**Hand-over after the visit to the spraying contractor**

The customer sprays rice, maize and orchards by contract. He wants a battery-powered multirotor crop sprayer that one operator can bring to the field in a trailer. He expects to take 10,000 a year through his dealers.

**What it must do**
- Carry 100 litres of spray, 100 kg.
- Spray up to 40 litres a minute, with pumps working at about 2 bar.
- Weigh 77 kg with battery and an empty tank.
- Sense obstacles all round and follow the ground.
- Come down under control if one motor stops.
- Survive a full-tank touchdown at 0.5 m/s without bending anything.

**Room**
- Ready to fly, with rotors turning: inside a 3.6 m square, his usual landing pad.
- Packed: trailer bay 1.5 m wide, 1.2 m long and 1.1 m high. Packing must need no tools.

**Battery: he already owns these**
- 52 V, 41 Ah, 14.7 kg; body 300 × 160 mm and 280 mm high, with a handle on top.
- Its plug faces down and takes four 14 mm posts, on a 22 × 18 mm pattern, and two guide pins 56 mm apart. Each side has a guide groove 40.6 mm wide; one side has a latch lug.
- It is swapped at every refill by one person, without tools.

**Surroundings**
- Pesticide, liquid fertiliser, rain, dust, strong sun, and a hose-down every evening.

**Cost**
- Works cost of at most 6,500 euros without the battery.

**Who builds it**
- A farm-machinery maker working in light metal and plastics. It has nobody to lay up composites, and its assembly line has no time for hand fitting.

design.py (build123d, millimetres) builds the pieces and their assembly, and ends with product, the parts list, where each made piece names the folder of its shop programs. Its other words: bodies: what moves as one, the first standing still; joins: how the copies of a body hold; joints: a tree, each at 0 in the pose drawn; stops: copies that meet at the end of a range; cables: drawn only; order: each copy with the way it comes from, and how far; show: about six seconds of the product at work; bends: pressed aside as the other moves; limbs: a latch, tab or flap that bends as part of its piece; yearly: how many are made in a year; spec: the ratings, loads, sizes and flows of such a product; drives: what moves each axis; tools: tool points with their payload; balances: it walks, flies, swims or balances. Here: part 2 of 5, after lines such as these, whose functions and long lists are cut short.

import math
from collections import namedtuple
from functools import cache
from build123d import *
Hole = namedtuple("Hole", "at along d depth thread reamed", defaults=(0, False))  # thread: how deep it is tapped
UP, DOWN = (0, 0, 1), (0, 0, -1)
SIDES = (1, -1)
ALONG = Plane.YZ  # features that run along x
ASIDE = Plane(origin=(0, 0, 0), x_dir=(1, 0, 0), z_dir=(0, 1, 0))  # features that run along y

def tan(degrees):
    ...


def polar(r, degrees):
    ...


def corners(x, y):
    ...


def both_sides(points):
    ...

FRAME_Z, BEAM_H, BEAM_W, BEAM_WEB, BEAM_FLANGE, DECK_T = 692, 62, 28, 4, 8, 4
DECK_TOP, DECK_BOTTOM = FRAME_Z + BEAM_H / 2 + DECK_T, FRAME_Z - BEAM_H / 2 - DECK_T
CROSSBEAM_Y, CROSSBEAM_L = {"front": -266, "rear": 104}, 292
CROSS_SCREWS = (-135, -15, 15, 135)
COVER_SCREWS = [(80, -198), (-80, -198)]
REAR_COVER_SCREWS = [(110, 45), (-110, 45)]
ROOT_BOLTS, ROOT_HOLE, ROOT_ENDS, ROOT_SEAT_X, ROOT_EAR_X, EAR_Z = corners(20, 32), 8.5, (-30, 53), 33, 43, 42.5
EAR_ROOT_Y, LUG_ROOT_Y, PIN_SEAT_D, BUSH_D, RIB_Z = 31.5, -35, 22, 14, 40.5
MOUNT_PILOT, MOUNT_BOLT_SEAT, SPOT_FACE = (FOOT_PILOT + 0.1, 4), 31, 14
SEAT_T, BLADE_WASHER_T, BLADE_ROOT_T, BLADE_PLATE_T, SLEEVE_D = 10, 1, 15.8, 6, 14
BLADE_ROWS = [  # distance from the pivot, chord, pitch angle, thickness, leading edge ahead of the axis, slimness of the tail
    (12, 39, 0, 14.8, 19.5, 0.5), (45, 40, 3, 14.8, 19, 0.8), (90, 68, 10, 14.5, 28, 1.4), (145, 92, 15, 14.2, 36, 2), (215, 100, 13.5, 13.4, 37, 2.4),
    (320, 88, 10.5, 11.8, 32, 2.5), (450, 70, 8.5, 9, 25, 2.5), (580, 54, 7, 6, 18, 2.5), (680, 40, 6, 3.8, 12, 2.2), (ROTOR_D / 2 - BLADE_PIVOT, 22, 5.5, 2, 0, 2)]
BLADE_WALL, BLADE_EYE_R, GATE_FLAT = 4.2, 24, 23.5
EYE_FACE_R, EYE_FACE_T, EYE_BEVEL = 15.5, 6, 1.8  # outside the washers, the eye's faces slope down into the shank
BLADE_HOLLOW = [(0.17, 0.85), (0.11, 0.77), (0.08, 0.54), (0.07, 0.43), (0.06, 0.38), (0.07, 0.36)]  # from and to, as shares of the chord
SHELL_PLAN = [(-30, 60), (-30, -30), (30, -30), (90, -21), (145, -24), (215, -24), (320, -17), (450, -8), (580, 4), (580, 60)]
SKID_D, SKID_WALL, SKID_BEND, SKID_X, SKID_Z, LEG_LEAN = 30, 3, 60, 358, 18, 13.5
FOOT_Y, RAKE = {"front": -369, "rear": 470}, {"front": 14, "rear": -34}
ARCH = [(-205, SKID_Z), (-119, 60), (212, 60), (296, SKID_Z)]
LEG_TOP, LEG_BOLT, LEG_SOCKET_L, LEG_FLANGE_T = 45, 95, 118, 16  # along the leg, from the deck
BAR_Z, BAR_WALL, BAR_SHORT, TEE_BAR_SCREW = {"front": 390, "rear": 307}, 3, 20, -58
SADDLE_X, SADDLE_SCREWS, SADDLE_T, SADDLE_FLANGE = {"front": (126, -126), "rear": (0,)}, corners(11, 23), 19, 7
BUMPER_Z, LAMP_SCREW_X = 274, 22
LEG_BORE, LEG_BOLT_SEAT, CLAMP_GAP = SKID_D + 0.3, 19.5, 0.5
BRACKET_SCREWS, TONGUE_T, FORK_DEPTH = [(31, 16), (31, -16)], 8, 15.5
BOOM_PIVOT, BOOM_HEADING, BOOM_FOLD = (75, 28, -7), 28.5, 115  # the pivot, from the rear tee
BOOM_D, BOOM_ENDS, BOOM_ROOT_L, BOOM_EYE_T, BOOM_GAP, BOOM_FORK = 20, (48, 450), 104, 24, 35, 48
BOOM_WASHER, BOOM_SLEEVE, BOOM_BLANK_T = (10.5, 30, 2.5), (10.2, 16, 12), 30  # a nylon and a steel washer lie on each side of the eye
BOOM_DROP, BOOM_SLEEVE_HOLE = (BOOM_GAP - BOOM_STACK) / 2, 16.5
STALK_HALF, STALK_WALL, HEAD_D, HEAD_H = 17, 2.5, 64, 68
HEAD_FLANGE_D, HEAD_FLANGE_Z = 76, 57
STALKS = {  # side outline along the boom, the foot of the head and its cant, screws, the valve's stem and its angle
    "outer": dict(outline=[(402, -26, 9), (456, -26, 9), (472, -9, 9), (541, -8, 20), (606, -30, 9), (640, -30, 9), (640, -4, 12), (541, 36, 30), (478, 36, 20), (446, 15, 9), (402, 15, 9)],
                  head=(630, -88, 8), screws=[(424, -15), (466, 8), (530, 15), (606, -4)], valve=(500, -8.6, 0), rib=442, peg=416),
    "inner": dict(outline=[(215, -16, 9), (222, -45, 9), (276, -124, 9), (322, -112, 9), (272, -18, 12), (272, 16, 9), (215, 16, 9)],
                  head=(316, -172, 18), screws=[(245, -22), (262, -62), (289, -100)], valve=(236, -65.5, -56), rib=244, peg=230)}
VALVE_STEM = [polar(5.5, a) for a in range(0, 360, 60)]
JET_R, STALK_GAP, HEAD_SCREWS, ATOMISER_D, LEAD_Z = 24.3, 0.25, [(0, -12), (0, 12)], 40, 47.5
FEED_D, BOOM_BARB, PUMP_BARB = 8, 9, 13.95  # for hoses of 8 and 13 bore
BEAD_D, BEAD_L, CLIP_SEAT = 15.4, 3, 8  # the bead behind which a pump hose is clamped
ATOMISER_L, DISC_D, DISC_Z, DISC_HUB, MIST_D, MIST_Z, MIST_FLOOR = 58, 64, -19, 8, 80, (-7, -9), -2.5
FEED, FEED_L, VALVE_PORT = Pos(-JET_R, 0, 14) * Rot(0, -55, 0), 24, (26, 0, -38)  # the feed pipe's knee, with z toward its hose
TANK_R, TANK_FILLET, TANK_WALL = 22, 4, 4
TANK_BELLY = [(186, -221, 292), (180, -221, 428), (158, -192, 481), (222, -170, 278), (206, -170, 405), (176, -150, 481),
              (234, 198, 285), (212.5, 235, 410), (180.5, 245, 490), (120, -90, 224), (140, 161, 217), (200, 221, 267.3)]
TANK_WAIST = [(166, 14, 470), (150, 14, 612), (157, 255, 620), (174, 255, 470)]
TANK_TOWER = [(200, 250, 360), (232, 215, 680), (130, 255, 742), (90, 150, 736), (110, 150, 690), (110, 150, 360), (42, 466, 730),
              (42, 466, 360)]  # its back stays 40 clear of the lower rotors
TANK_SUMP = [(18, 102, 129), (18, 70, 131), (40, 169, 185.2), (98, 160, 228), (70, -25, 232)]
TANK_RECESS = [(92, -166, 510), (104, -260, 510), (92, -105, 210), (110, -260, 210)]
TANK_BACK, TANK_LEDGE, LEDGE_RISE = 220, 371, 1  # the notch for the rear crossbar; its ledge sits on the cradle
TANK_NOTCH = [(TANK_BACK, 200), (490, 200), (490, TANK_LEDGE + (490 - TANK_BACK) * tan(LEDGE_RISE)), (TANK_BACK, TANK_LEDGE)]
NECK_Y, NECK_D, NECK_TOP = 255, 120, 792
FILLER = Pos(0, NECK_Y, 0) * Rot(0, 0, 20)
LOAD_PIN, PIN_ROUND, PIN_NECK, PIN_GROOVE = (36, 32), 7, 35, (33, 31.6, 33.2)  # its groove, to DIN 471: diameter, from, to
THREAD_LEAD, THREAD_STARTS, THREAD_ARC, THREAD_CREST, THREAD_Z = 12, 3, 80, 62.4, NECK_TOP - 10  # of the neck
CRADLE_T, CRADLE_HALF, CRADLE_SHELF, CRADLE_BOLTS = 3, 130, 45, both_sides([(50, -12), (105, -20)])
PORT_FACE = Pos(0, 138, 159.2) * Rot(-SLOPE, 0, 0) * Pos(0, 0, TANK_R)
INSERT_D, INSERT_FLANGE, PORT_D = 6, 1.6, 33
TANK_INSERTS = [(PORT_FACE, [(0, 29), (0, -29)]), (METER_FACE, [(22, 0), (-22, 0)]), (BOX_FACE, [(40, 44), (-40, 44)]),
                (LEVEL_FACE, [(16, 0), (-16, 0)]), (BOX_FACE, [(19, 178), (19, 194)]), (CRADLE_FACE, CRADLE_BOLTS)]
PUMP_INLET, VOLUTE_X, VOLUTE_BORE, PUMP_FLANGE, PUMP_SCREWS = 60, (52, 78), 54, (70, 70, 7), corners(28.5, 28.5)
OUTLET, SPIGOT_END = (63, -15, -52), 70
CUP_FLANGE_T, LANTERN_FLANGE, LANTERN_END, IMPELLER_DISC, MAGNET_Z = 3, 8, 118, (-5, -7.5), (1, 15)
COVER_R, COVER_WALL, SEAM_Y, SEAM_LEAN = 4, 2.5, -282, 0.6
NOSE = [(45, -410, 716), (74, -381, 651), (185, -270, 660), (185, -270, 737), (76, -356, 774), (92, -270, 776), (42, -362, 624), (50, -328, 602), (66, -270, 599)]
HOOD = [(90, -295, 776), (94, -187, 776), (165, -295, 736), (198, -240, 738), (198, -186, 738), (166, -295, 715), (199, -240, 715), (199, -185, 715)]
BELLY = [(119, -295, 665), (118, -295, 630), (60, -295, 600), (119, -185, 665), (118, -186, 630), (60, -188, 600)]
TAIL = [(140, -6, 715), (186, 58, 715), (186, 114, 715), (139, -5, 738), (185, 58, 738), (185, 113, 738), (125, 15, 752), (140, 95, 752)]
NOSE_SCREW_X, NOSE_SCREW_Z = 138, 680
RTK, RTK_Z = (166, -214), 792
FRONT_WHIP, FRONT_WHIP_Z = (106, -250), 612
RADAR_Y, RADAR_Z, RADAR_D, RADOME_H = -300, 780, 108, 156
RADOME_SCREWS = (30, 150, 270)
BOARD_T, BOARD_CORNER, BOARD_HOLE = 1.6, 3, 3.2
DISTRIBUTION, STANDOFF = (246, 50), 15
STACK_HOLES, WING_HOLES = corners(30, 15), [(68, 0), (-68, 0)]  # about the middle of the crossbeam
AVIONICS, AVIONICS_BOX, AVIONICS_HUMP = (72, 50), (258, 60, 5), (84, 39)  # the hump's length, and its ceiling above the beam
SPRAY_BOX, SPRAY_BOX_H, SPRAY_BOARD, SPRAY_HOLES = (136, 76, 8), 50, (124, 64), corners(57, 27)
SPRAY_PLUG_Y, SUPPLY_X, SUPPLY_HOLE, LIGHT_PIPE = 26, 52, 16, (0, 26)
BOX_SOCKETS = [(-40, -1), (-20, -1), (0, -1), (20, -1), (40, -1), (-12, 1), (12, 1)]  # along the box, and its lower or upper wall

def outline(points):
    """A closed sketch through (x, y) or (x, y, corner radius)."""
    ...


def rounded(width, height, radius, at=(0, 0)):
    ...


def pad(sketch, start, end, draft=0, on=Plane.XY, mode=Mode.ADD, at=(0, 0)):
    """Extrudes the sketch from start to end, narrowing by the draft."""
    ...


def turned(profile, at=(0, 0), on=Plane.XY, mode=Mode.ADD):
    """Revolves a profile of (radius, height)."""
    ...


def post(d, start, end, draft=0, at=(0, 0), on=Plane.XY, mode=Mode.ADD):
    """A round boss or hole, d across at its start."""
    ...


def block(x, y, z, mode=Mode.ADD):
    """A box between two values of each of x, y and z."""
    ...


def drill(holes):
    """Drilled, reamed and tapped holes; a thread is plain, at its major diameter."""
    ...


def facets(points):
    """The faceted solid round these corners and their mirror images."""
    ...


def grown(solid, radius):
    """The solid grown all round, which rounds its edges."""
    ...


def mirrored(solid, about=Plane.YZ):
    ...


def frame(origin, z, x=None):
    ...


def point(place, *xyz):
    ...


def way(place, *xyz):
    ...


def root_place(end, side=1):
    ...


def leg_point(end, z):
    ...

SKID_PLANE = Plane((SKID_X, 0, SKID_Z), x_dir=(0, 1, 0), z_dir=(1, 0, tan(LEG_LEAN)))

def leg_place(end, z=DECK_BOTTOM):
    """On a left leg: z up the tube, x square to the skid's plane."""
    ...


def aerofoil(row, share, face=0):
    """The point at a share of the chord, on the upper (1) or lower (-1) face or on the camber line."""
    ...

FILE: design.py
@cache
def whole_blade():
    """Turns anticlockwise, seen from above. Its thick nose is a closed box, stiff in torsion, and puts its mass at a third of the chord,
    so that it does not flutter up to full speed"""
    shares = (1, 0.97, 0.9, 0.77, 0.55, 0.33, 0.16, 0.06, 0.015)
    with BuildPart() as blade:
        sections, hollows = [], []
        for row in BLADE_ROWS:
            round_it = [aerofoil(row, s, 1) for s in shares] + [aerofoil(row, 0)] + [aerofoil(row, s, -1) for s in reversed(shares)]
            skin = Edge.make_spline(round_it, parameters=list(range(len(round_it))))
            sections.append(Face(Wire([skin, Edge.make_line(round_it[-1], round_it[0])])))
        loft(sections)
        for row, ends in zip(BLADE_ROWS, BLADE_HOLLOW):
            front, back = (aerofoil(row, share) for share in ends)
            middle = Plane((front + back) / 2, x_dir=front - back, z_dir=(1, 0, 0))
            hollows.append(Face(Wire.make_ellipse((front - back).length / 2, row[3] / 2 - BLADE_WALL, middle)))
        top, bore = BLADE_ROOT_T / 2, SLEEVE_D / 2 + 0.15
        turned([(0, -top), (EYE_FACE_R, -top), (BLADE_EYE_R - 0.3, EYE_BEVEL - top), (BLADE_EYE_R, 0), (BLADE_EYE_R - 0.3, top - EYE_BEVEL), (EYE_FACE_R, top), (0, top)])
        loft(hollows, ruled=True, mode=Mode.SUBTRACT)
        turned([(0, -top), (bore + 0.1, -top), (bore, 0), (bore + 0.1, top), (0, top)], mode=Mode.SUBTRACT)
        inner, outer, deep = bore + BLADE_WALL, BLADE_EYE_R - BLADE_WALL, top - EYE_FACE_T
        turned([(inner, 0), (inner + 0.2, -deep), (outer - 0.2, -deep), (outer, 0), (outer - 0.2, deep), (inner + 0.2, deep)], mode=Mode.SUBTRACT)
        pad(outline([(-GATE_FLAT, 0), (0.1 - GATE_FLAT, top), (-30, top), (-30, -top), (0.1 - GATE_FLAT, -top)]), -10, 10, on=Plane.XZ, mode=Mode.SUBTRACT)
    return blade.part


@cache
def under_camber():
    """All that lies below the blade's middle surface."""
    def section(row):
        camber = [aerofoil(row, share) for share in (-0.1, 0.5, 1.1)]
        x, front, back = row[0], camber[0], camber[-1]
        rest = Wire.make_polygon([back, (x, -120, back.Z), (x, -120, -80), (x, 120, -80), (x, 120, front.Z), front], close=False)
        return Face(Wire([Edge.make_spline(camber, parameters=[0, 1, 2]), *rest.edges()]))

    with BuildPart() as under:
        loft([section(row) for row in BLADE_ROWS])
        for row, s in ((BLADE_ROWS[0], -1), (BLADE_ROWS[-1], 1)):
            extrude(section(row), 70, dir=(s, 0, 0))
    return under.part


def shell_room(gap):
    with BuildPart() as room:
        pad(outline(SHELL_PLAN), -30 + gap / tan(2), 30, 2)
        add(under_camber(), mode=Mode.INTERSECT)
    return room.part


@cache
def make_propeller_blade_ccw():
    """Too thick to mould solid, so the underside of its nose is a shell of its own, bonded on and caught by the same pivot"""
    with BuildPart() as blade:
        add(whole_blade())
        add(shell_room(0.1), mode=Mode.SUBTRACT)
    return blade.part


@cache
def make_blade_shell_ccw():
    with BuildPart() as shell:
        add(whole_blade())
        add(shell_room(0), mode=Mode.INTERSECT)
    return shell.part


def make_propeller_blade_cw():
    return mirrored(make_propeller_blade_ccw(), Plane.XZ).fix()


def make_blade_shell_cw():
    return mirrored(make_blade_shell_ccw(), Plane.XZ).fix()


# ======================================================================== landing gear
def skid_corners():
    """The corners of the skid's centre line in its own plane, from the top of the front leg."""
    top = {end: SKID_PLANE.to_local_coords(point(leg_place(end), 0, 0, -LEG_TOP)) for end in RAKE}
    arch = [(y, (z - SKID_Z) / math.cos(math.radians(LEG_LEAN))) for y, z in ARCH]
    return [(top["front"].X, top["front"].Y), (FOOT_Y["front"], 0), *arch, (FOOT_Y["rear"], 0), (top["rear"].X, top["rear"].Y)]


def skid_holes():
    return [Hole(tuple(SKID_PLANE.to_local_coords(point(leg_place(end), SKID_D / 2, 0, -LEG_BOLT))), DOWN, 6.6, SKID_D + 2) for end in RAKE]


def make_skid():
    with BuildPart() as skid:
        with BuildLine() as path:
            FilletPolyline(*skid_corners(), radius=SKID_BEND)
        with BuildSketch(Plane(path.wire() @ 0, x_dir=UP, z_dir=path.wire() % 0)):
            Circle(SKID_D / 2)
            Circle(SKID_D / 2 - SKID_WALL, mode=Mode.SUBTRACT)
        sweep(path=path.wire())
        drill(skid_holes())
    return skid.part


def leg_flange(end):
    """The underside of the deck below the arm root, as the leg's socket sees it."""
    return leg_place(end).inverse() * root_place(end) * Pos(0, 0, DECK_BOTTOM - FRAME_Z)


LEG_FLANGES = {"front": [(67, 104, 11, (-2.7, 10)), (60, 102, 10, (0.5, 10))], "rear": [(69, 108, 11, (-7, -14)), (64, 106, 10, (2, -10))]}  # top, underside


def leg_socket_forging(end):
    deck = Plane(leg_flange(end))
    with BuildPart() as socket:
        turned([(0, 25), (25.8, 25), (22.3, -42), (20.2, -LEG_SOCKET_L), (0, -LEG_SOCKET_L)])
        split(bisect_by=deck, keep=Keep.BOTTOM)
        loft([deck.offset(-k * LEG_FLANGE_T) * rounded(*size) for k, size in enumerate(LEG_FLANGES[end])], ruled=True)
    return socket.part


def leg_socket_holes(end):
    return [Hole(tuple(point(leg_flange(end), x, y, 0)), tuple(way(leg_flange(end), *DOWN)), 8, 21, 18.5) for x, y in ROOT_BOLTS]


@cache
def leg_socket(end):
    with BuildPart() as socket:
        add(leg_socket_forging(end))
        post(LEG_BORE, -LEG_SOCKET_L, -LEG_TOP, mode=Mode.SUBTRACT)
        post(6.6, -30, 30, 0, (0, -LEG_BOLT), ALONG, Mode.SUBTRACT)
        for s in SIDES:
            post(SPOT_FACE, s * LEG_BOLT_SEAT, s * 30, 0, (0, -LEG_BOLT), ALONG, Mode.SUBTRACT)
        drill(leg_socket_holes(end))
    return socket.part


def make_front_leg_socket_left():
    return leg_socket("front")


def make_front_leg_socket_right():
    return mirrored(leg_socket("front"))


def make_rear_leg_socket_left():
    return leg_socket("rear")


def make_rear_leg_socket_right():
    return mirrored(leg_socket("rear"))


def tee_slant(end):
    """How far the leg runs inward for each mm that it rises, in the plane of its tee."""
    return tan(LEG_LEAN) * math.cos(math.radians(RAKE[end]))


def tee_leg(end):
    return Plane((0, 0, 0), x_dir=DOWN, z_dir=(-tee_slant(end), 1, 0))


def tee_screws(end):
    """x, y and the height of the boss."""
    outer = [(25, 6, 10)] if end == "front" else [(x, y, 10) for x, y in BRACKET_SCREWS]
    return [(-27 - y * tee_slant(end), y, 10) for y in (26, -26)] + outer + [(TEE_BAR_SCREW, 0, 22.5)]


def tee_room(end):
    """What the two tubes, and at the rear the boom bracket, take out of a tee half."""
    with BuildPart() as room:
        post(SKID_D, -70, 70, on=tee_leg(end))
        post(SKID_D, -90, -BAR_SHORT + 1, on=ALONG)
        post(SKID_D - 6, -BAR_SHORT, 0, on=ALONG)
        if end == "rear":
            block((5, 60), (-70, 70), (0, TONGUE_T / 2))
    return room.part


@cache
def tee_casting(end):
    """Half of a split tee; x runs outward along the crossbar and y up the leg."""
    k = tee_slant(end)
    ear = [(32, -6, 6), (32, 16, 6)] if end == "front" else [(39, -24, 6), (39, 24, 6)]
    with BuildPart() as tee:
        turned([(0, -40), (19, -39), (19, 39), (0, 40)], on=tee_leg(end))
        turned([(0, -76), (18.5, -75), (18.5, 0), (0, 0)], on=ALONG)
        split(bisect_by=Plane.XY.offset(CLAMP_GAP))
        pad(outline([(-58, -15), (-30 + 36 * k, -37, 6), (10 + 34 * k, -31), *ear, (10 - 34 * k, 36), (-31 - 34 * k, 34, 6), (-58, 15)]), CLAMP_GAP, 6.5, 3)
        if end == "rear":
            pad(outline([(6, -30), (38.5, -23.6, 5), (38.5, 23.6, 5), (6, 32)]), CLAMP_GAP, 10, 3)  # the ear that grips the boom's bracket
        for x, y, high in tee_screws(end):
            post(11.5, CLAMP_GAP, high, 2, (x, y))
        add(tee_room(end), mode=Mode.SUBTRACT)
    return tee.part


def tee_face(end, side, part):
    """The side of its parting on which a half lies: the cap faces away from the tank."""
    return side * (1 if end == "front" else -1) * (1 if part == "cap" else -1)


def tee_holes(end, side, part):
    up = tee_face(end, side, part)
    return [Hole((x, y, up * high), (0, 0, -up), *((5.5, 12) if part == "cap" else (5, 14, 12))) for x, y, high in tee_screws(end)]


def tee_half(end, side, part):
    with BuildPart() as half:
        add(tee_casting(end) if tee_face(end, side, part) > 0 else mirrored(tee_casting(end), Plane.XY))
        drill(tee_holes(end, side, part))
    return half.part


def make_front_tee_body_left():
    return tee_half("front", 1, "body")


def make_front_tee_body_right():
    return tee_half("front", -1, "body")


def make_front_tee_cap_left():
    return tee_half("front", 1, "cap")


def make_front_tee_cap_right():
    return tee_half("front", -1, "cap")


def make_rear_tee_body_left():
    return tee_half("rear", 1, "body")


def make_rear_tee_body_right():
    return tee_half("rear", -1, "body")


def make_rear_tee_cap_left():
    return tee_half("rear", 1, "cap")


def make_rear_tee_cap_right():
    return tee_half("rear", -1, "cap")


def bar_half(end):
    return round(leg_point(end, BAR_Z[end]).X - BAR_SHORT)


def crossbar_holes(end):
    r, across = SKID_D / 2, Vector(0, -1, tan(RAKE[end])).normalized()
    tees = [Hole(tuple(Vector(s * (leg_point(end, BAR_Z[end]).X + TEE_BAR_SCREW), 0, 0) + across * r), tuple(-across), 5.5, 32) for s in SIDES]
    pegs = [Hole((x, -r, 0), (0, 1, 0), 6.5, 32) for x in SADDLE_X[end]]
    lamp = [Hole((s * LAMP_SCREW_X, 0, r), DOWN, 4.5, 32) for s in SIDES if end == "front"]
    return tees + pegs + lamp


def crossbar(end):
    with BuildPart() as bar:
        post(SKID_D, -bar_half(end), bar_half(end), on=ALONG)
        post(SKID_D - 2 * BAR_WALL, -300, 300, on=ALONG, mode=Mode.SUBTRACT)
        drill(crossbar_holes(end))
    return bar.part


def make_front_crossbar():
    return crossbar("front")


def make_rear_crossbar():
    return crossbar("rear")


def make_tank_saddle():
    """Two of these clamp a load cell to a crossbar; the peg stops them turning."""
    with BuildPart() as saddle:
        turned([(0, -28), (18, -27.4), (18, 27.4), (0, 28)], on=ALONG)
        split(bisect_by=Plane.XY.offset(CLAMP_GAP))
        pad(rounded(57, 56, 3), CLAMP_GAP, SADDLE_FLANGE, 3)
        pad(rounded(7, 68, 2), CLAMP_GAP, SADDLE_T, 2, at=[(-22, 0), (0, 0), (22, 0)])
        post(SKID_D, -40, 40, on=ALONG, mode=Mode.SUBTRACT)
        post(6.3, 16, 12, 3)
        post(5.9, SADDLE_FLANGE, CLAMP_GAP, 2, SADDLE_SCREWS, mode=Mode.SUBTRACT)
    return saddle.part


SHOE_ARC = 96


def make_foot_shoe():
    """Wraps the outside of a skid's corner, which points along x."""
    with BuildPart() as shoe:
        with BuildSketch(Plane.XZ.rotated((0, 0, -SHOE_ARC / 2))):
            with Locations((SKID_BEND, 0)):
                Circle(SKID_Z)
                Circle(SKID_D / 2 + 0.05, mode=Mode.SUBTRACT)
                Rectangle(40, 40, align=(Align.MAX, Align.CENTER), mode=Mode.SUBTRACT)
        revolve(axis=Axis.Z, revolution_arc=SHOE_ARC)
    return shoe.part


BUMPER = (SKID_D + 0.1, 40, 44)


def make_leg_bumper():
    return make_ring(*BUMPER)


# ======================================================================== booms and atomisers
BRACKET_WALL_X = (41, 52)
TONGUE = Plane((0, 0, 0), x_dir=(1, 0, 0), z_dir=(0, -1, tan(RAKE["rear"])))  # the rear tee's parting
BRACKET_HOLES = [Hole(tuple(TONGUE.from_local_coords((x, y, TONGUE_T / 2))), tuple(-TONGUE.z_dir), 5.5, 10) for x, y in BRACKET_SCREWS]


@cache
def boom_bracket_forging():
    x, y, z = BOOM_PIVOT
    with BuildPart() as bracket:
        for s in SIDES:
            pad(rounded(46, 9.6, 2, (y, z + s * 21)), BRACKET_WALL_X[1], x + 16, 1.2, ALONG)
        pad(outline([(50, y - 24), (x + 15, y - 14, 13), (x + 15, y + 14, 13), (50, y + 24)]), -50, 50, mode=Mode.INTERSECT)
        pad(rounded(10, 38, 1, (y, z)), BRACKET_WALL_X[1], x - FORK_DEPTH - 0.3, 1.2, ALONG)  # the stop between the root's fingers
        pad(outline([(-28, 23, 5), (4, -36, 5), (y + 27, -36, 5), (y + 27, 22, 5), (-10, 31, 5)]), *BRACKET_WALL_X, 3, ALONG)
        pad(rounded(50, TONGUE_T + 2, 1), BRACKET_WALL_X[0], 23, 1.2, Plane((0, 0, 0), x_dir=TONGUE.y_dir, z_dir=(1, 0, 0)))
    return bracket.part


@cache
def make_boom_bracket_left():
    x, y, z = BOOM_PIVOT
    with BuildPart() as bracket:
        add(boom_bracket_forging())
        block((x - FORK_DEPTH, x + 20), (y - 30, y + 30), (z - BOOM_GAP / 2, z + BOOM_GAP / 2), Mode.SUBTRACT)
        for s in SIDES:
            pad(outline(corners(BRACKET_WALL_X[0], 30)), s * TONGUE_T / 2, s * 10, on=TONGUE, mode=Mode.SUBTRACT)
            post(PIN_SEAT_D, z + s * BOOM_FORK / 2, z + s * 30, at=(x, y), mode=Mode.SUBTRACT)
        post(10.2, z - 30, z + 30, at=(x, y), mode=Mode.SUBTRACT)
        post(BOOM_SLEEVE_HOLE, z, z + 30, at=(x, y), mode=Mode.SUBTRACT)
        drill(BRACKET_HOLES)
    return bracket.part


def make_boom_bracket_right():
    return mirrored(make_boom_bracket_left())


def boom_root_forging():
    top = BOOM_BLANK_T / 2
    with BuildPart() as root:
        turned([(0, 36), (19, 42), (19, 72), (13.5, BOOM_ROOT_L + 1), (0, BOOM_ROOT_L + 1)], on=ALONG)
        pad(outline([(0, -20), (BOOM_ROOT_L - 1, -20), (BOOM_ROOT_L, 0), (BOOM_ROOT_L - 1, 20), (0, 20)]), -20, 20, on=Plane.XZ, mode=Mode.INTERSECT)  # draft on its end
        for s in SIDES:
            post(30, 0, s * (top + 1), 1.5)
            pad(rounded(48, 22, 2, (24, 0)), 0, s * (top - 1), 3)
            for angle, side in ((180 - BOOM_HEADING, -1), (180 - BOOM_HEADING + BOOM_FOLD, 1)):
                with Locations(Rot(0, 0, angle)):
                    pad(outline([(0, side * 5), (21, side * 5, 1), (21, side * 8.4, 1), (0, side * 14.5)]), 0, s * (top - 2), 1.5)  # stop fingers
    return root.part


def make_boom_root():
    with BuildPart() as root:
        add(boom_root_forging())
        for s in SIDES:
            post(32, s * BOOM_EYE_T / 2, s * 20, mode=Mode.SUBTRACT)
        post(10.2, -20, 20, mode=Mode.SUBTRACT)
        post(BOOM_D + 0.2, BOOM_ENDS[0], BOOM_ROOT_L, on=ALONG, mode=Mode.SUBTRACT)
    return root.part


def head_place(which):
    """The underside of an atomiser's head, on its boom."""
    x, z, cant = STALKS[which]["head"]
    return Pos(x, 0, z) * Rot(0, -cant, 0)


def valve_place(which):
    x, z, angle = STALKS[which]["valve"]
    return Pos(x, 0, z) * Rot(0, -angle, 0)


@cache
def stalk_skin(which, wall=0):
    """The half of a stalk on the -y side; it stops short of the middle, so that it grips the boom."""
    with BuildPart() as skin:
        with BuildSketch(mode=Mode.PRIVATE) as side:
            add(outline(STALKS[which]["outline"]))
            if wall:
                offset(amount=-wall)
        pad(side.sketch, 0, STALK_HALF - wall, 2, Plane.XZ)
        fillet(skin.edges().group_by(Axis.Y)[0], 7 - wall)
        r = HEAD_D / 2 - wall
        turned([(0, wall - 0.6), (r, wall, 4 - wall), (r, HEAD_H - wall, 8 - wall), (0, HEAD_H - wall + 0.6)], on=Plane(head_place(which) * Rot(0, 0, 90)))
        split(bisect_by=Plane.XZ.offset(STALK_GAP))
    return skin.part


def stalk_seats(which):
    """Half-round seats in the parting face: the boom, the motor's shaft, the feed pipe, the valve's stem and the motor's lead."""
    head = head_place(which)
    with BuildPart() as seats:
        post(BOOM_D, 150, BOOM_ENDS[1], on=ALONG)
        post(10, -2, 5, on=Plane(head))
        post(FEED_D, -2, 5, at=(-JET_R, 0), on=Plane(head))
        post(FEED_D, 2, 14, on=Plane(head * FEED))
        post(6, -35, -27, at=(0, LEAD_Z), on=Plane(head * ALONG.location))
        pad(outline(VALVE_STEM), -2, 5, on=Plane(valve_place(which)))
    return seats.part


@cache
def stalk_shell(which):
    head = head_place(which)
    with BuildPart() as half:
        add(stalk_skin(which))
        root, rim = HEAD_D / 2 - 1, HEAD_FLANGE_D / 2
        turned([(root, -1.5), (rim, -0.8), (rim, 0.8), (root, 1.5)], on=Plane(head * Pos(0, 0, HEAD_FLANGE_Z) * Rot(0, 0, 90)))
        split(bisect_by=Plane.XZ.offset(STALK_GAP))
        add(stalk_skin(which, STALK_WALL), mode=Mode.SUBTRACT)
        with BuildPart():  # ribs that grip the motor
            pad(outline(corners(35, 1.2)), 32, STALK_GAP, 0.6, Plane(head * Plane.XZ.location), at=[(0, 25), (0, 43)])
            turned([(ATOMISER_D / 2, 0), (HEAD_D / 2 - 1, 0), (HEAD_D / 2 - 1, 60), (ATOMISER_D / 2, 60)], on=Plane(head * Rot(0, 0, 90)), mode=Mode.INTERSECT)
        with BuildPart():  # the rib that grips the boom
            pad(outline(corners(1.2, 25)), STALK_HALF, STALK_GAP, 0.6, Plane.XZ, at=(STALKS[which]["rib"], 0))
            add(stalk_skin(which, STALK_WALL / 2), mode=Mode.INTERSECT)
        post(8.4, STALK_HALF - 1, STALK_GAP, 1, STALKS[which]["screws"], Plane.XZ)
        add(stalk_seats(which), mode=Mode.SUBTRACT)
        post(4.1, STALK_HALF - 1, 8, 1, (STALKS[which]["peg"], 0), Plane.XZ)  # keys it to the boom
    return half.part


def stalk_moulding(which, capped):
    """The cap has the screws' clearance holes, the body their pilot holes."""
    with BuildPart() as half:
        add(stalk_shell(which))
        post(4.2 if capped else 2.9, 0, STALK_HALF if capped else 14, 0.6, STALKS[which]["screws"], Plane.XZ, Mode.SUBTRACT)
    return half.part if capped else mirrored(half.part, Plane.XZ)


def stalk_holes(which, capped):
    head = head_place(which)
    return [Hole(tuple(point(head, *HEAD_SCREWS[not capped], -0.4)), tuple(way(head, *UP)), 3.4, 4)]


def stalk_half(which, capped):
    with BuildPart() as half:
        add(stalk_moulding(which, capped))
        drill(stalk_holes(which, capped))
    return half.part


def make_outer_stalk_cap():
    return stalk_half("outer", True)


def make_outer_stalk_body():
    return stalk_half("outer", False)


def make_inner_stalk_cap():
    return stalk_half("inner", True)


def make_inner_stalk_body():
    return stalk_half("inner", False)


def d_hole(d, flat):
    with BuildSketch() as section:
        Circle(d / 2)
        with Locations((flat, 0)):
            Rectangle(d, d, align=(Align.MIN, Align.CENTER), mode=Mode.SUBTRACT)
    return section.sketch


def make_spray_disc():
    """Swept vanes fling the liquid over a toothed rim; z = 0 is its underside. 10 litres a minute take 0.18 N m at 10000 rpm."""
    with BuildPart() as disc:
        post(DISC_D, 0, 2, 2)
        post(11, 2, DISC_HUB, 1)
        with PolarLocations(DISC_D / 2 - 8, 18):
            with Locations(Rot(0, 0, 25)):
                pad(outline(corners(5.5, 0.7)), 2, 5, 2)
        with PolarLocations(DISC_D / 2 - 1.4, 18, 14):
            post(1.8, 2, 6, 2)
        pad(d_hole(6.15, 2.6), 0, DISC_HUB, mode=Mode.SUBTRACT)
    return disc.part


MIST_CROWN = [(5, -0.51), (18, -0.27), (18.3, MIST_Z[0]), (MIST_D / 2, MIST_Z[0])]


def make_mist_disc():
    """Screwed under the head. Its pins stand round the spray disc's rim, and shatter the drops that leave it."""
    with BuildPart() as disc:
        turned([*MIST_CROWN, (MIST_D / 2 - 0.1, MIST_Z[1]), (16.3, MIST_Z[1]), (16, MIST_FLOOR), (5.1, MIST_FLOOR)])
        with PolarLocations(MIST_D / 2 - 2.5, 36):
            post(2.8, MIST_Z[1], DISC_Z, 1.5)
        post(3.5, MIST_FLOOR, 0, 1, HEAD_SCREWS, mode=Mode.SUBTRACT)
        post(FEED_D + 0.7, *MIST_Z[::-1], 1, (-JET_R, 0), mode=Mode.SUBTRACT)
    return disc.part


# ======================================================================== tank and pumps
def bar_place(end, x=0):
    """On a crossbar, with z toward the tank."""
    at = leg_point(end, BAR_Z[end])
    return frame((x, at.Y, at.Z), (0, 1 if end == "front" else -1, 0), (1, 0, 0))


LOAD_CELLS = [bar_place(end, x) for end in SADDLE_X for x in SADDLE_X[end]]
PIN_TIP = 58  # from the middle of the crossbar


@cache
def tank_blocks():
    with BuildPart() as blocks:
        for points in (TANK_BELLY, TANK_WAIST, TANK_TOWER, TANK_SUMP):
            add(facets(points))
        pad(outline(TANK_NOTCH), -300, 300, on=ALONG, mode=Mode.SUBTRACT)
        add(facets(TANK_RECESS), mode=Mode.SUBTRACT)
    return blocks.part


def creases(solid):
    """The edges at which two faces meet at an angle."""
    normals = {}
    for face in solid.faces():
        for edge in face.edges():
            normals.setdefault(edge, []).append(face.normal_at(edge @ 0.5))
    return [edge for edge, (a, *b) in normals.items() if b and a.get_angle(b[0]) > 1]


def thread_ridges(root, crest, z, start, arc):
    """A stretch of each start of the filler's right-hand thread, from the angle start; at angle 0 its middle is z high."""
    foot = 1 + abs(crest - root) / 2
    section = Plane.XZ * outline([(root, -foot), (crest, -1), (crest, 1), (root, foot)])
    ridge = Solid.sweep(section, Edge.make_helix(THREAD_LEAD, THREAD_LEAD * arc / 360, crest), is_frenet=True)
    return [Pos(0, 0, z + THREAD_LEAD * start / 360) * Rot(0, 0, start + 360 * k / THREAD_STARTS) * ridge for k in range(THREAD_STARTS)]


def tank_skin(wall=0):
    r, foot = NECK_D / 2, 720 - wall
    with BuildPart() as skin:
        add(grown(tank_blocks(), TANK_R - wall))
        with BuildSketch(Plane.XZ.offset(-NECK_Y)):
            add(outline([(-wall, foot), (r, foot), (r, NECK_TOP), (-wall, NECK_TOP)]))
            if wall:
                offset(amount=-wall, kind=Kind.INTERSECTION)
        revolve(axis=Axis((0, NECK_Y, 0), UP))
        fillet([edge for edge in creases(skin.part) if edge.center().Z < NECK_TOP - 20], TANK_FILLET + wall)
        for cell, more in zip(LOAD_CELLS, (wall, wall, wall + 2)):  # the rear pin bears in the cradle and clears its pocket
            wide, narrow = (d / 2 + more for d in LOAD_PIN)
            turned([(0, 28), (wide, 28), (narrow, PIN_TIP + more, PIN_ROUND + more), (0, PIN_TIP + more)], on=Plane(cell), mode=Mode.SUBTRACT)
        fillet([edge for edge in creases(skin.part) if min((edge.center() - cell.position).length for cell in LOAD_CELLS) < PIN_TIP], PIN_ROUND + 1 - wall)
        if not wall:
            add([FILLER * ridge for ridge in thread_ridges(r - 0.5, THREAD_CREST, THREAD_Z, 0, THREAD_ARC)])
    return skin.part


TANK_HOLES = [Hole(tuple(point(face, x, y, 0)), tuple(way(face, *DOWN)), INSERT_D, 6) for face, spots in TANK_INSERTS for x, y in spots] + [
    Hole(tuple(PORT_FACE.position), tuple(way(PORT_FACE, *DOWN)), PORT_D, 6)]
TANK_MOUTH = Hole((0, NECK_Y, NECK_TOP), DOWN, NECK_D - 2 * TANK_WALL - 0.1, 2 * TANK_WALL)  # the plastic closes a little behind the hole saw


def make_tank():
    with BuildPart() as tank:
        add(tank_skin())
        add(tank_skin(TANK_WALL), mode=Mode.SUBTRACT)
        drill([TANK_MOUTH, *TANK_HOLES])
    return tank.part


CRADLE_TOP = BAR_Z["rear"] - (TANK_LEDGE - TANK_R + (TANK_R + INSERT_FLANGE) * tan(LEDGE_RISE))
CRADLE_CORNER = Vector(CRADLE_TOP + CRADLE_T / 2 - CRADLE_T / 2 * tan(LEDGE_RISE), CRADLE_T / 2)  # in the middle of the sheet
CRADLE_WEB = [(40, 28, 10), (CRADLE_HALF, -12, 10)]
CRADLE_HOLES = [(4.5, CRADLE_BOLTS), (PIN_NECK + 0.1, [(0, 0)])]


def make_tank_cradle():
    """The tank's ledge sits on its shelf; its web hangs on the rear load cell, behind a circlip, and holds the tank fore and aft. y points down."""
    with BuildPart() as cradle:
        with BuildSketch(ALONG):
            with BuildLine():
                FilletPolyline((40, CRADLE_T / 2), CRADLE_CORNER, CRADLE_CORNER + Vector(polar(CRADLE_SHELF, 90 + LEDGE_RISE)), radius=1.5 * CRADLE_T)
            trace(line_width=CRADLE_T)
        extrude(amount=CRADLE_HALF, both=True)
        pad(outline(both_sides([*CRADLE_WEB, (CRADLE_HALF, -60)])), -1, 60, mode=Mode.INTERSECT)
        for d, spots in CRADLE_HOLES:
            post(d, 0, CRADLE_T, at=spots, mode=Mode.SUBTRACT)
    return cradle.part


LID_SEAL, LID_GAP = (108, 120, 5), 3.5  # the foam is squeezed by 30%
LID_SKIRT, LID_CREST, LID_THREAD_START, LID_THREAD_ARC = -26, 60.4, 5, 30
LID_THREAD_Z = THREAD_Z - 2.02 - (THREAD_CREST - LID_CREST) / 2 - NECK_TOP - LID_GAP  # its flank lies under the neck's


def sector(angle):
    return outline([(0, 0), polar(100, -angle / 2), polar(100, angle / 2)])


def lid_thread_room():
    """Above one of the lid's threads, where the skirt leans the other way."""
    middle = LID_THREAD_Z + THREAD_LEAD * (LID_THREAD_START + LID_THREAD_ARC / 2) / 360
    with BuildPart() as room:
        turned([(60.1, 0), (63.2, 0), (63.05, middle), (LID_CREST - 0.1, middle)])
        pad(sector(LID_THREAD_ARC + 4), LID_SKIRT, 0, mode=Mode.INTERSECT)
    return room.part

def make_tank_lid():
    """A quarter-turn screw cap. Outside its seal, a slot above each of its three threads drains the skirt."""
    with BuildPart() as lid:
        turned([(0, 2.5), (65.3, 2.5, 1.5), (65.8, LID_SKIRT), (63.2, LID_SKIRT), (62.8, 0), (0, 0)])
        turned([(52.4, 0), (54.3, 0), (54.2, -5), (53.5, -8), (52.5, -8)])  # holds the seal
        with BuildPart(mode=Mode.PRIVATE) as slot:
            turned([(60, 2.5), (63.3, 2.5), (63.2, 0), (60.1, 0)])
            pad(sector(LID_THREAD_ARC + 4), 0, 2.5, mode=Mode.INTERSECT)
            add(lid_thread_room())
        with PolarLocations(0, THREAD_STARTS, LID_THREAD_START + LID_THREAD_ARC / 2):
            add(slot.part, mode=Mode.SUBTRACT)
        add(thread_ridges(63.6, LID_CREST, LID_THREAD_Z, LID_THREAD_START, LID_THREAD_ARC))
        with PolarLocations(35, 4):
            pad(rounded(42, 2.6, 1), 2.5, 14, 1.5)  # finger grips
        post(12.1, 0, 2.5, 1, mode=Mode.SUBTRACT)
    return lid.part


def make_lid_seal():
    return make_ring(*LID_SEAL)


PORT_FLANGE, VOLUTE_FLANGE_T, SPINDLE = (44, 74, 14), 5.5, (-30, 22)
VOLUTE = [(0, 0), (10.8, 0), (11.4, VOLUTE_X[0] + 4), (VOLUTE_BORE / 2 - 0.4, VOLUTE_X[0] + 4), (VOLUTE_BORE / 2, VOLUTE_X[1] - 1.5),
          (29.9, VOLUTE_X[1] - 1.5), (30, VOLUTE_X[1]), (0, VOLUTE_X[1])]  # ends in the seat of O-ring 55 x 2
STRAINER_BORE = [(0, -42), (15.6, -42), (15, 24), (0, 24)]
INLET_BORE = [(0, 24), (11.6, 24), (12.1, SPIGOT_END), (0, SPIGOT_END)]
PORT_SPIGOT = [(0, PUMP_INLET), (14.1, PUMP_INLET), (14, SPIGOT_END - 2), (13.2, SPIGOT_END), (0, SPIGOT_END)]  # squeezes the port's grommet by a fifth
OUTLET_BORE = [(0, OUTLET[2]), (5.2, OUTLET[2]), (4.8, -12), (0, -12)]
PUMP_AXES = [Plane(Rot(0, angle, 0) * ALONG.location) for angle in (0, 180)]
MANIFOLD_HOLES = [Hole((s * VOLUTE_X[1], y, z), (-s, 0, 0), 4.5, 8) for s in SIDES for y, z in PUMP_SCREWS] + [
    Hole((0, PUMP_INLET, z), (0, -1, 0), 4.5, 7) for _, z in TANK_INSERTS[0][1]]
STRAINER_THREAD = Hole((0, -42, 0), (0, 1, 0), 33, 16, 13)  # M33 x 1.5


def manifold_moulding():
    with BuildPart() as manifold:
        turned([(0, -42), (19.5, -42), (18.5, 26), (15.5, 29), (15.5, 57), (0, 57)], on=ASIDE)
        turned(PORT_SPIGOT, on=ASIDE)
        for s in SIDES:
            with BuildPart():  # the flange on the tank
                pad(rounded(*PORT_FLANGE), PUMP_INLET - 6, PUMP_INLET, on=ASIDE)
                pad(rounded(44, 12, 1, (0, PUMP_INLET + 1)), 0, s * 38, 1, mode=Mode.INTERSECT)
        for axis, s in zip(PUMP_AXES, SIDES):
            turned([(0, 0), (13.5, 0), (14, VOLUTE_X[0]), (30.5, VOLUTE_X[0] + 0.5), (31, VOLUTE_X[1]), (0, VOLUTE_X[1])], on=axis)
            for z in (36, -36):
                with BuildPart():
                    pad(rounded(*PUMP_FLANGE), VOLUTE_X[1] - 8, VOLUTE_X[1], on=axis)
                    pad(rounded(2 * VOLUTE_FLANGE_T + 1, PUMP_FLANGE[0], 1, (s * (VOLUTE_X[1] + 0.5), 0)), 0, z, 1, mode=Mode.INTERSECT)
            turned([(0, -12), (8.1, -12), (BEAD_D / 2, OUTLET[2] + BEAD_L - 0.5), (6.5, OUTLET[2]), (0, OUTLET[2])], (s * OUTLET[0], OUTLET[1]))
        add(manifold_passages(), mode=Mode.SUBTRACT)
    return manifold.part


def volute_room():
    """Less the web across its inlet, whose boss holds the front of the spindle."""
    top = VOLUTE_X[0] + 4
    with BuildPart() as room:
        turned(VOLUTE)
        pad(outline(corners(1.6, 13)), 0, top - 1, 0.6, mode=Mode.SUBTRACT)
        post(12, 0, top, 0.6, mode=Mode.SUBTRACT)
        post(6.1, top, VOLUTE_X[1] + SPINDLE[0] - 0.3)
        post(4.4, top, 0, 0.6)
    return room.part


def manifold_passages():
    with BuildPart() as passages:
        turned(STRAINER_BORE, on=ASIDE)
        turned(INLET_BORE, on=ASIDE)
        for axis, s in zip(PUMP_AXES, SIDES):
            add(axis * volute_room())
            turned(OUTLET_BORE, (s * OUTLET[0], OUTLET[1]))
    return passages.part


def make_pump_manifold():
    with BuildPart() as manifold:
        add(manifold_moulding())
        drill(MANIFOLD_HOLES + [STRAINER_THREAD])
        low, high = OUTLET[2] + BEAD_L, OUTLET[2] + BEAD_L + CLIP_SEAT
        turned([(PUMP_BARB / 2, low), (9, low), (9, high), (PUMP_BARB / 2, high)], both_sides([OUTLET[:2]]), mode=Mode.SUBTRACT)
    return manifold.part


CUP_ROOM = [(0, -4), (16.6, -4), (16.2, 23), (0, 23)]


def make_isolating_cup():
    """The wall between the wet and the dry magnet; z = 0 lies on the volute."""
    with BuildPart() as cup:
        pad(rounded(*PUMP_FLANGE), 0, CUP_FLANGE_T, 1)
        turned([(24.6, 0), (24.8, -4), (26.6, -4), (26.8, 0)])
        post(36.6, 0, 25, 0.8)
        turned(CUP_ROOM, mode=Mode.SUBTRACT)
        post(10.5, 23, 17, 1)
        post(6.1, 17, SPINDLE[1] + 0.3, mode=Mode.SUBTRACT)
        post(4.5, CUP_FLANGE_T, 0, 1, PUMP_SCREWS, mode=Mode.SUBTRACT)
    return cup.part


IMPELLER_BORE = [Hole((0, 0, -21), UP, 6.03, 39, reamed=True)]


def make_impeller_magnet():
    with BuildPart() as magnet:
        post(30, *MAGNET_Z)
        pad(d_hole(13, 5.5), *MAGNET_Z, mode=Mode.SUBTRACT)
    return magnet.part


def impeller_moulding():
    """Moulded through its magnet, whose flat keys it."""
    (back, front), (low, high) = IMPELLER_DISC, MAGNET_Z
    with BuildPart() as impeller:
        turned([(24.4, front), (24.5, back), (15.2, back), (15, low), (8.6, low), (8.6, high), (8.5, high + 1.4), (2.8, high + 1.4), (2.4, -21), (5.6, -21),
                (6, low - 2.5), (12.5, low - 2.5), (12.7, front)])
        with PolarLocations(18.5, 6):
            pad(rounded(11, 2.2, 0.8), front, -20.5, 1)
        add(make_impeller_magnet(), mode=Mode.SUBTRACT)
    return impeller.part


def make_impeller():
    with BuildPart() as impeller:
        add(impeller_moulding())
        drill(IMPELLER_BORE)
    return impeller.part


LANTERN_H = LANTERN_END - VOLUTE_X[1]
LANTERN_ROOM = [(0, CUP_FLANGE_T), (28, CUP_FLANGE_T), (27.3, LANTERN_H - 3), (0, LANTERN_H - 3)]
PUMP_MOTOR_SCREWS = [(15, 0), (-15, 0)]


def make_pump_lantern():
    with BuildPart() as lantern:
        pad(rounded(*PUMP_FLANGE), CUP_FLANGE_T, LANTERN_FLANGE, 1)
        post(62, CUP_FLANGE_T, LANTERN_H, 1.2)
        with PolarLocations(31, 8, 22.5):
            pad(rounded(5, 2.4, 0.8), LANTERN_FLANGE, 30, 1)
        turned(LANTERN_ROOM, mode=Mode.SUBTRACT)
        post(4.5, LANTERN_FLANGE, CUP_FLANGE_T, 1, PUMP_SCREWS, mode=Mode.SUBTRACT)
        for d, at in [(12, (0, 0))] + [(3.5, at) for at in PUMP_MOTOR_SCREWS]:
            post(d, LANTERN_H, LANTERN_H - 3, 1, at, mode=Mode.SUBTRACT)
    return lantern.part


SOCKET_Z, SPRAY_BOARD_Z, PILLAR_FLOOR = 38, 8.5, 4.5
BOX_SEAL_W, BOX_SEAL_T, BOX_RIM = 4, 3, SPRAY_BOX_H - 2  # the foam is squeezed by a third
HEAT_PAD, HEAT_PAD_AT, HEAT_SEAT = (30, 14, 2), (19, 8), SPRAY_BOARD_Z - 1.5  # under the board's converter
BOX_HOLES = [Hole((x, s * SPRAY_BOX[1] / 2, SOCKET_Z), (0, -s, 0), 10, 5) for x, s in BOX_SOCKETS]


def spray_box_casting():
    length, width, corner = SPRAY_BOX
    with BuildPart() as box:
        pad(rounded(*SPRAY_BOX), 0, BOX_RIM, 0.6)
        for at in TANK_INSERTS[2][1]:
            pad(rounded(14, 18, 5, (at[0], at[1] - 2)), 0, 3, 1)
            post(4.6, 3, 0, 1, at, mode=Mode.SUBTRACT)
        pad(rounded(length - 5, width - 5, corner - 2.5), BOX_RIM, 2.5, 0.6, mode=Mode.SUBTRACT)
        post(7, 2.5, SPRAY_BOARD_Z, 1, SPRAY_HOLES)
        post(2.4, SPRAY_BOARD_Z, 1.2, 0.5, SPRAY_HOLES, mode=Mode.SUBTRACT)
        pad(rounded(HEAT_PAD[0] + 4, HEAT_PAD[1] + 4, 3, HEAT_PAD_AT), 2.5, HEAT_SEAT, 3)
        pad(rounded(HEAT_PAD[0] - 1, HEAT_PAD[1] - 1, 2, HEAT_PAD_AT), 0, HEAT_SEAT - 2.5, 3, mode=Mode.SUBTRACT)
    return box.part


def make_spray_box():
    with BuildPart() as box:
        add(spray_box_casting())
        drill(BOX_HOLES)
    return box.part


def frame_seal(size, wide):
    length, width, corner = size
    with BuildPart() as seal:
        pad(rounded(*size), 0, BOX_SEAL_T)
        pad(rounded(length - 2 * wide, width - 2 * wide, corner - wide), 0, BOX_SEAL_T, mode=Mode.SUBTRACT)
    return seal.part


def make_box_seal():
    return frame_seal(SPRAY_BOX, BOX_SEAL_W)


LID_PILLAR = SPRAY_BOARD_Z + BOARD_T - SPRAY_BOX_H


def make_spray_box_lid():
    """Its four hollow pillars hold the board down; z = 0 lies on the box's squeezed seal."""
    with BuildPart() as lid:
        pad(rounded(*SPRAY_BOX), 0, 2.5, 2)
        pad(rounded(2, 44, 0.7), 2.5, 5, 2, at=[(x, 0) for x in range(-40, 41, 16)])
        post(11.4, 0, LID_PILLAR, 0.7, SPRAY_HOLES)
        post(8.2, 2.5, LID_PILLAR + PILLAR_FLOOR, 0.7, SPRAY_HOLES, mode=Mode.SUBTRACT)
        post(3.4, LID_PILLAR + PILLAR_FLOOR, LID_PILLAR, 1, SPRAY_HOLES, mode=Mode.SUBTRACT)
        post(5.05, 2.5, 0, at=LIGHT_PIPE, mode=Mode.SUBTRACT)
        post(SUPPLY_HOLE, 2.5, 0, at=(SUPPLY_X, 0), mode=Mode.SUBTRACT)
    return lid.part


# ======================================================================== nose
def cover_skin(points, wall):
    return grown(facets(points), COVER_R - wall)


def screw_wells(spots, floor, mouth, on=Plane.XY, wall=0):
    """Tapered wells that take a cover's screws down to the frame; without a wall, with the screws' holes."""
    s = math.copysign(1, mouth - floor)
    with BuildPart() as wells:
        for at in spots:
            bottom = floor + s * (COVER_WALL - wall - (1 if wall else 0))
            post(9 + 2 * wall, bottom, mouth, -1, at, on)
            if not wall:
                post(4.5, floor, bottom, -1, at, on)
    return wells.part


NOSE_SCREWS = [(s * NOSE_SCREW_X, NOSE_SCREW_Z) for s in SIDES]
NOSE_SEAT = BEAM_W / 2 - CROSSBEAM_Y["front"]


def nose_skin(wall=0):
    with BuildPart() as skin:
        add(cover_skin(NOSE, wall))
        split(bisect_by=Plane.XZ.offset(-SEAM_Y))
        if not wall:
            post(14, NOSE_SEAT, -SEAM_Y, -1.5, NOSE_SCREWS, Plane.XZ)
        add(screw_wells(NOSE_SCREWS, NOSE_SEAT, 350, Plane.XZ, wall), mode=Mode.SUBTRACT)
    return skin.part


def make_nose_cover():
    with BuildPart() as cover:
        add(nose_skin())
        add(nose_skin(COVER_WALL), mode=Mode.SUBTRACT)
        pad(rounded(94, 80, 4, (0, 586)), 280, 400, 1.5, Plane.XZ, Mode.SUBTRACT)  # for the scanner and the camera
    return cover.part


PEDESTAL = (56, 24, 11)


def hood_skin(wall=0):
    with BuildPart() as skin:
        add(cover_skin(HOOD, wall))
        for s in SIDES:
            r = 28 - wall
            turned([(0, 735), (r, 735), (r - 2, RTK_Z - wall, 6 - wall), (0, RTK_Z - wall)], (s * RTK[0], RTK[1]))
        pad(rounded(118 + 2 * wall, 120 + 2 * wall, 12 + wall, (0, -178)), 790, 710, 2, mode=Mode.SUBTRACT)  # bay of the battery's plug
        split(bisect_by=Plane.XY.offset(DECK_TOP))
        add(screw_wells(COVER_SCREWS, DECK_TOP, 790, wall=wall), mode=Mode.SUBTRACT)
    return skin.part


def seam(z, lean):
    """The front edge of a cover that is drawn from height z; it leans back for draft."""
    return Plane((0, SEAM_Y, z), z_dir=(0, 1, -tan(lean)))


def make_top_cover():
    with BuildPart() as cover:
        add(hood_skin())
        add(hood_skin(COVER_WALL), mode=Mode.SUBTRACT)
        split(bisect_by=seam(DECK_TOP, SEAM_LEAN))
        pad(rounded(PEDESTAL[0] + 2, 60, 12, (0, CROSSBEAM_Y["front"] - 17)), 770, 785, 1, mode=Mode.SUBTRACT)
        for s in SIDES:
            post(10.6, RTK_Z - 4, RTK_Z + 1, 1, (s * RTK[0], RTK[1]), mode=Mode.SUBTRACT)
    return cover.part


BELLY_CABLE_HOLES, GLANDS, BELLY_FLOOR = [(0, -205), (28, -205)], (12, 16), 596


def belly_skin(wall=0):
    with BuildPart() as skin:
        add(cover_skin(BELLY, wall))
        for s in SIDES:
            post(24 - 2 * wall, 640, FRONT_WHIP_Z + wall, 2, (s * FRONT_WHIP[0], FRONT_WHIP[1]))
        split(bisect_by=Plane.XY.offset(DECK_BOTTOM), keep=Keep.BOTTOM)
        add(screw_wells(COVER_SCREWS, DECK_BOTTOM, 590, wall=wall), mode=Mode.SUBTRACT)
    return skin.part


def make_belly_cover():
    with BuildPart() as cover:
        add(belly_skin())
        add(belly_skin(COVER_WALL), mode=Mode.SUBTRACT)
        split(bisect_by=seam(DECK_BOTTOM, -SEAM_LEAN))
        for d, at in zip(GLANDS, BELLY_CABLE_HOLES):
            post(d + 0.4, BELLY_FLOOR + 3, BELLY_FLOOR - 1, 1, at, mode=Mode.SUBTRACT)
        post(6.6, FRONT_WHIP_Z + 3, FRONT_WHIP_Z - 1, 1, both_sides([FRONT_WHIP]), mode=Mode.SUBTRACT)
    return cover.part


def tail_skin(wall=0):
    with BuildPart() as skin:
        add(cover_skin(TAIL, wall))
        split(bisect_by=Plane.XY.offset(DECK_TOP))
        add(screw_wells(REAR_COVER_SCREWS, DECK_TOP, 770, wall=wall), mode=Mode.SUBTRACT)
    return skin.part


def make_rear_cover():
    with BuildPart() as cover:
        add(tail_skin())
        add(tail_skin(COVER_WALL), mode=Mode.SUBTRACT)
    return cover.part


PEDESTAL_AT, PEDESTAL_FOOT = (0, CROSSBEAM_Y["front"] - RADAR_Y), DECK_TOP - RADAR_Z
RADAR_MOTOR_SCREWS, RADOME_SCREW_Z = [(22, 0), (-22, 0)], 11
RADAR_CABLE_HOLE = Hole((0, PEDESTAL_AT[1] - 11.6, -22), (0, 1, 0), 20, 4)  # the leads' 12 mm plugs pass its grommet
RADAR_BASE_HOLES = [Hole((*polar(51, a), RADOME_SCREW_Z), (*polar(-1, a), 0), 3, 7, 5.5) for a in RADOME_SCREWS] + [RADAR_CABLE_HOLE] + [
    Hole((x, y, 3), DOWN, 3, 6, 4.5) for x, y in RADAR_MOTOR_SCREWS]


def radar_base_casting():
    """A disc on a hollow pedestal; z = 0 lies on the top cover."""
    length, width, corner = PEDESTAL
    with BuildPart() as base:
        post(RADAR_D, 0, 3, 2)
        block((-10, 10), (RADAR_D / 2 - 0.5, 60), (0, 3), Mode.SUBTRACT)  # flat for the gate
        turned([(47.4, 3), (51.2, 3), (50.9, 16), (47.8, 16)])
        pad(rounded(*PEDESTAL, PEDESTAL_AT), 0, PEDESTAL_FOOT, 1)
        pad(rounded(length - 5, width - 5, corner - 2.5, PEDESTAL_AT), 3, PEDESTAL_FOOT + 4, 1.3, mode=Mode.SUBTRACT)
        for x in CROSS_SCREWS[1:3]:
            post(5.8, PEDESTAL_FOOT + 4, PEDESTAL_FOOT, 2, (x, PEDESTAL_AT[1]), mode=Mode.SUBTRACT)
    return base.part


def make_radar_base():
    with BuildPart() as base:
        add(radar_base_casting())
        drill(RADAR_BASE_HOLES)
    return base.part


RADOME_Z = 4.55  # on its squeezed gasket
RADOME_HOLES = [Hole((*polar(RADAR_D / 2, a), RADOME_SCREW_Z - RADOME_Z), (*polar(-1, a), 0), 3.4, 4) for a in RADOME_SCREWS]
VISION_SCREWS, VISION_LEAD, DUCT_R, DUCT_Z = [(25, 0), (-25, 0)], (0, 41), 46, (24, 140)


def radome_skin():
    with BuildPart() as skin:
        post(RADAR_D, 0, RADOME_H, 0.8)
    return skin.part


def radome_moulding():
    with BuildPart() as radome:
        add(radome_skin())
        post(RADAR_D - 2 * COVER_WALL, 0, RADOME_H - COVER_WALL, 0.8, mode=Mode.SUBTRACT)
        for d, at in [(3.5, at) for at in VISION_SCREWS] + [(13, VISION_LEAD)]:
            post(d, RADOME_H - COVER_WALL, RADOME_H, 1, at, mode=Mode.SUBTRACT)
    return radome.part


def make_radome():
    with BuildPart() as radome:
        add(radome_moulding())
        drill(RADOME_HOLES)
    return radome.part


SENSOR_PLATE, SENSOR_PLATE_T = [(28, -256, 4), (31, -279, 6), (44, -292, 6), (44, -332, 6), (20, -366, 6)], 3
SCANNER_Y, CAMERA_Y = -311, -354
SENSOR_PLATE_HOLES = [(5.5, [(x, CROSSBEAM_Y["front"]) for x in CROSS_SCREWS[1:3]]), (4.5, [(32, SCANNER_Y), (-32, SCANNER_Y), (10, CAMERA_Y), (-10, CAMERA_Y)])]


def make_sensor_plate():
    with BuildPart() as plate:
        with BuildSketch():
            add(outline(both_sides(SENSOR_PLATE)))
            for d, spots in SENSOR_PLATE_HOLES:
                with Locations(*spots):
                    Circle(d / 2, mode=Mode.SUBTRACT)
        extrude(amount=SENSOR_PLATE_T)
    return plate.part


DISTRIBUTION_HOLES = STACK_HOLES + WING_HOLES
AVIONICS_RIM, AVIONICS_SEAL_W, WING_CEILING, VENT_D = BOX_SEAL_T - 1, 3, STANDOFF + BOARD_T + 1.5, 8


def avionics_skin(wall=0):
    length, width, corner = AVIONICS_BOX
    with BuildPart() as skin:
        pad(rounded(length - 2 * wall, width - 2 * wall, corner - wall), AVIONICS_RIM, AVIONICS_HUMP[1] + COVER_WALL - wall, 1)
        x, z = AVIONICS_HUMP[0] / 2 - wall, WING_CEILING + COVER_WALL - wall
        for s in SIDES:
            pad(outline([(s * x, z, 1 + wall), (s * length, z), (s * length, z + 30), (s * (x - 1), z + 30)]), -width, width, on=Plane.XZ, mode=Mode.SUBTRACT)
    return skin.part


def make_avionics_cover():
    """Shuts both boards in against the crossbeam, whose face is z = 0, and takes the converters' heat."""
    with BuildPart() as cover:
        add(avionics_skin())
        add(avionics_skin(COVER_WALL), mode=Mode.SUBTRACT)
        post(7.2, WING_CEILING, STANDOFF + BOARD_T, 3, WING_HOLES)
        post(3.6, STANDOFF + BOARD_T, WING_CEILING + COVER_WALL, 1.5, WING_HOLES, mode=Mode.SUBTRACT)
        post(VENT_D, AVIONICS_HUMP[1], AVIONICS_HUMP[1] + COVER_WALL, mode=Mode.SUBTRACT)
    return cover.part


def make_avionics_seal():
    return frame_seal(AVIONICS_BOX, AVIONICS_SEAL_W)


def bare_board(size, holes):
    with BuildPart() as board:
        with BuildSketch():
            RectangleRounded(*size, BOARD_CORNER)
            with Locations(*holes):
                Circle(BOARD_HOLE / 2, mode=Mode.SUBTRACT)
        extrude(amount=BOARD_T)
    return board.part


def make_distribution_board():
    return bare_board(DISTRIBUTION, DISTRIBUTION_HOLES)


def make_avionics_board():
    return bare_board(AVIONICS, STACK_HOLES)
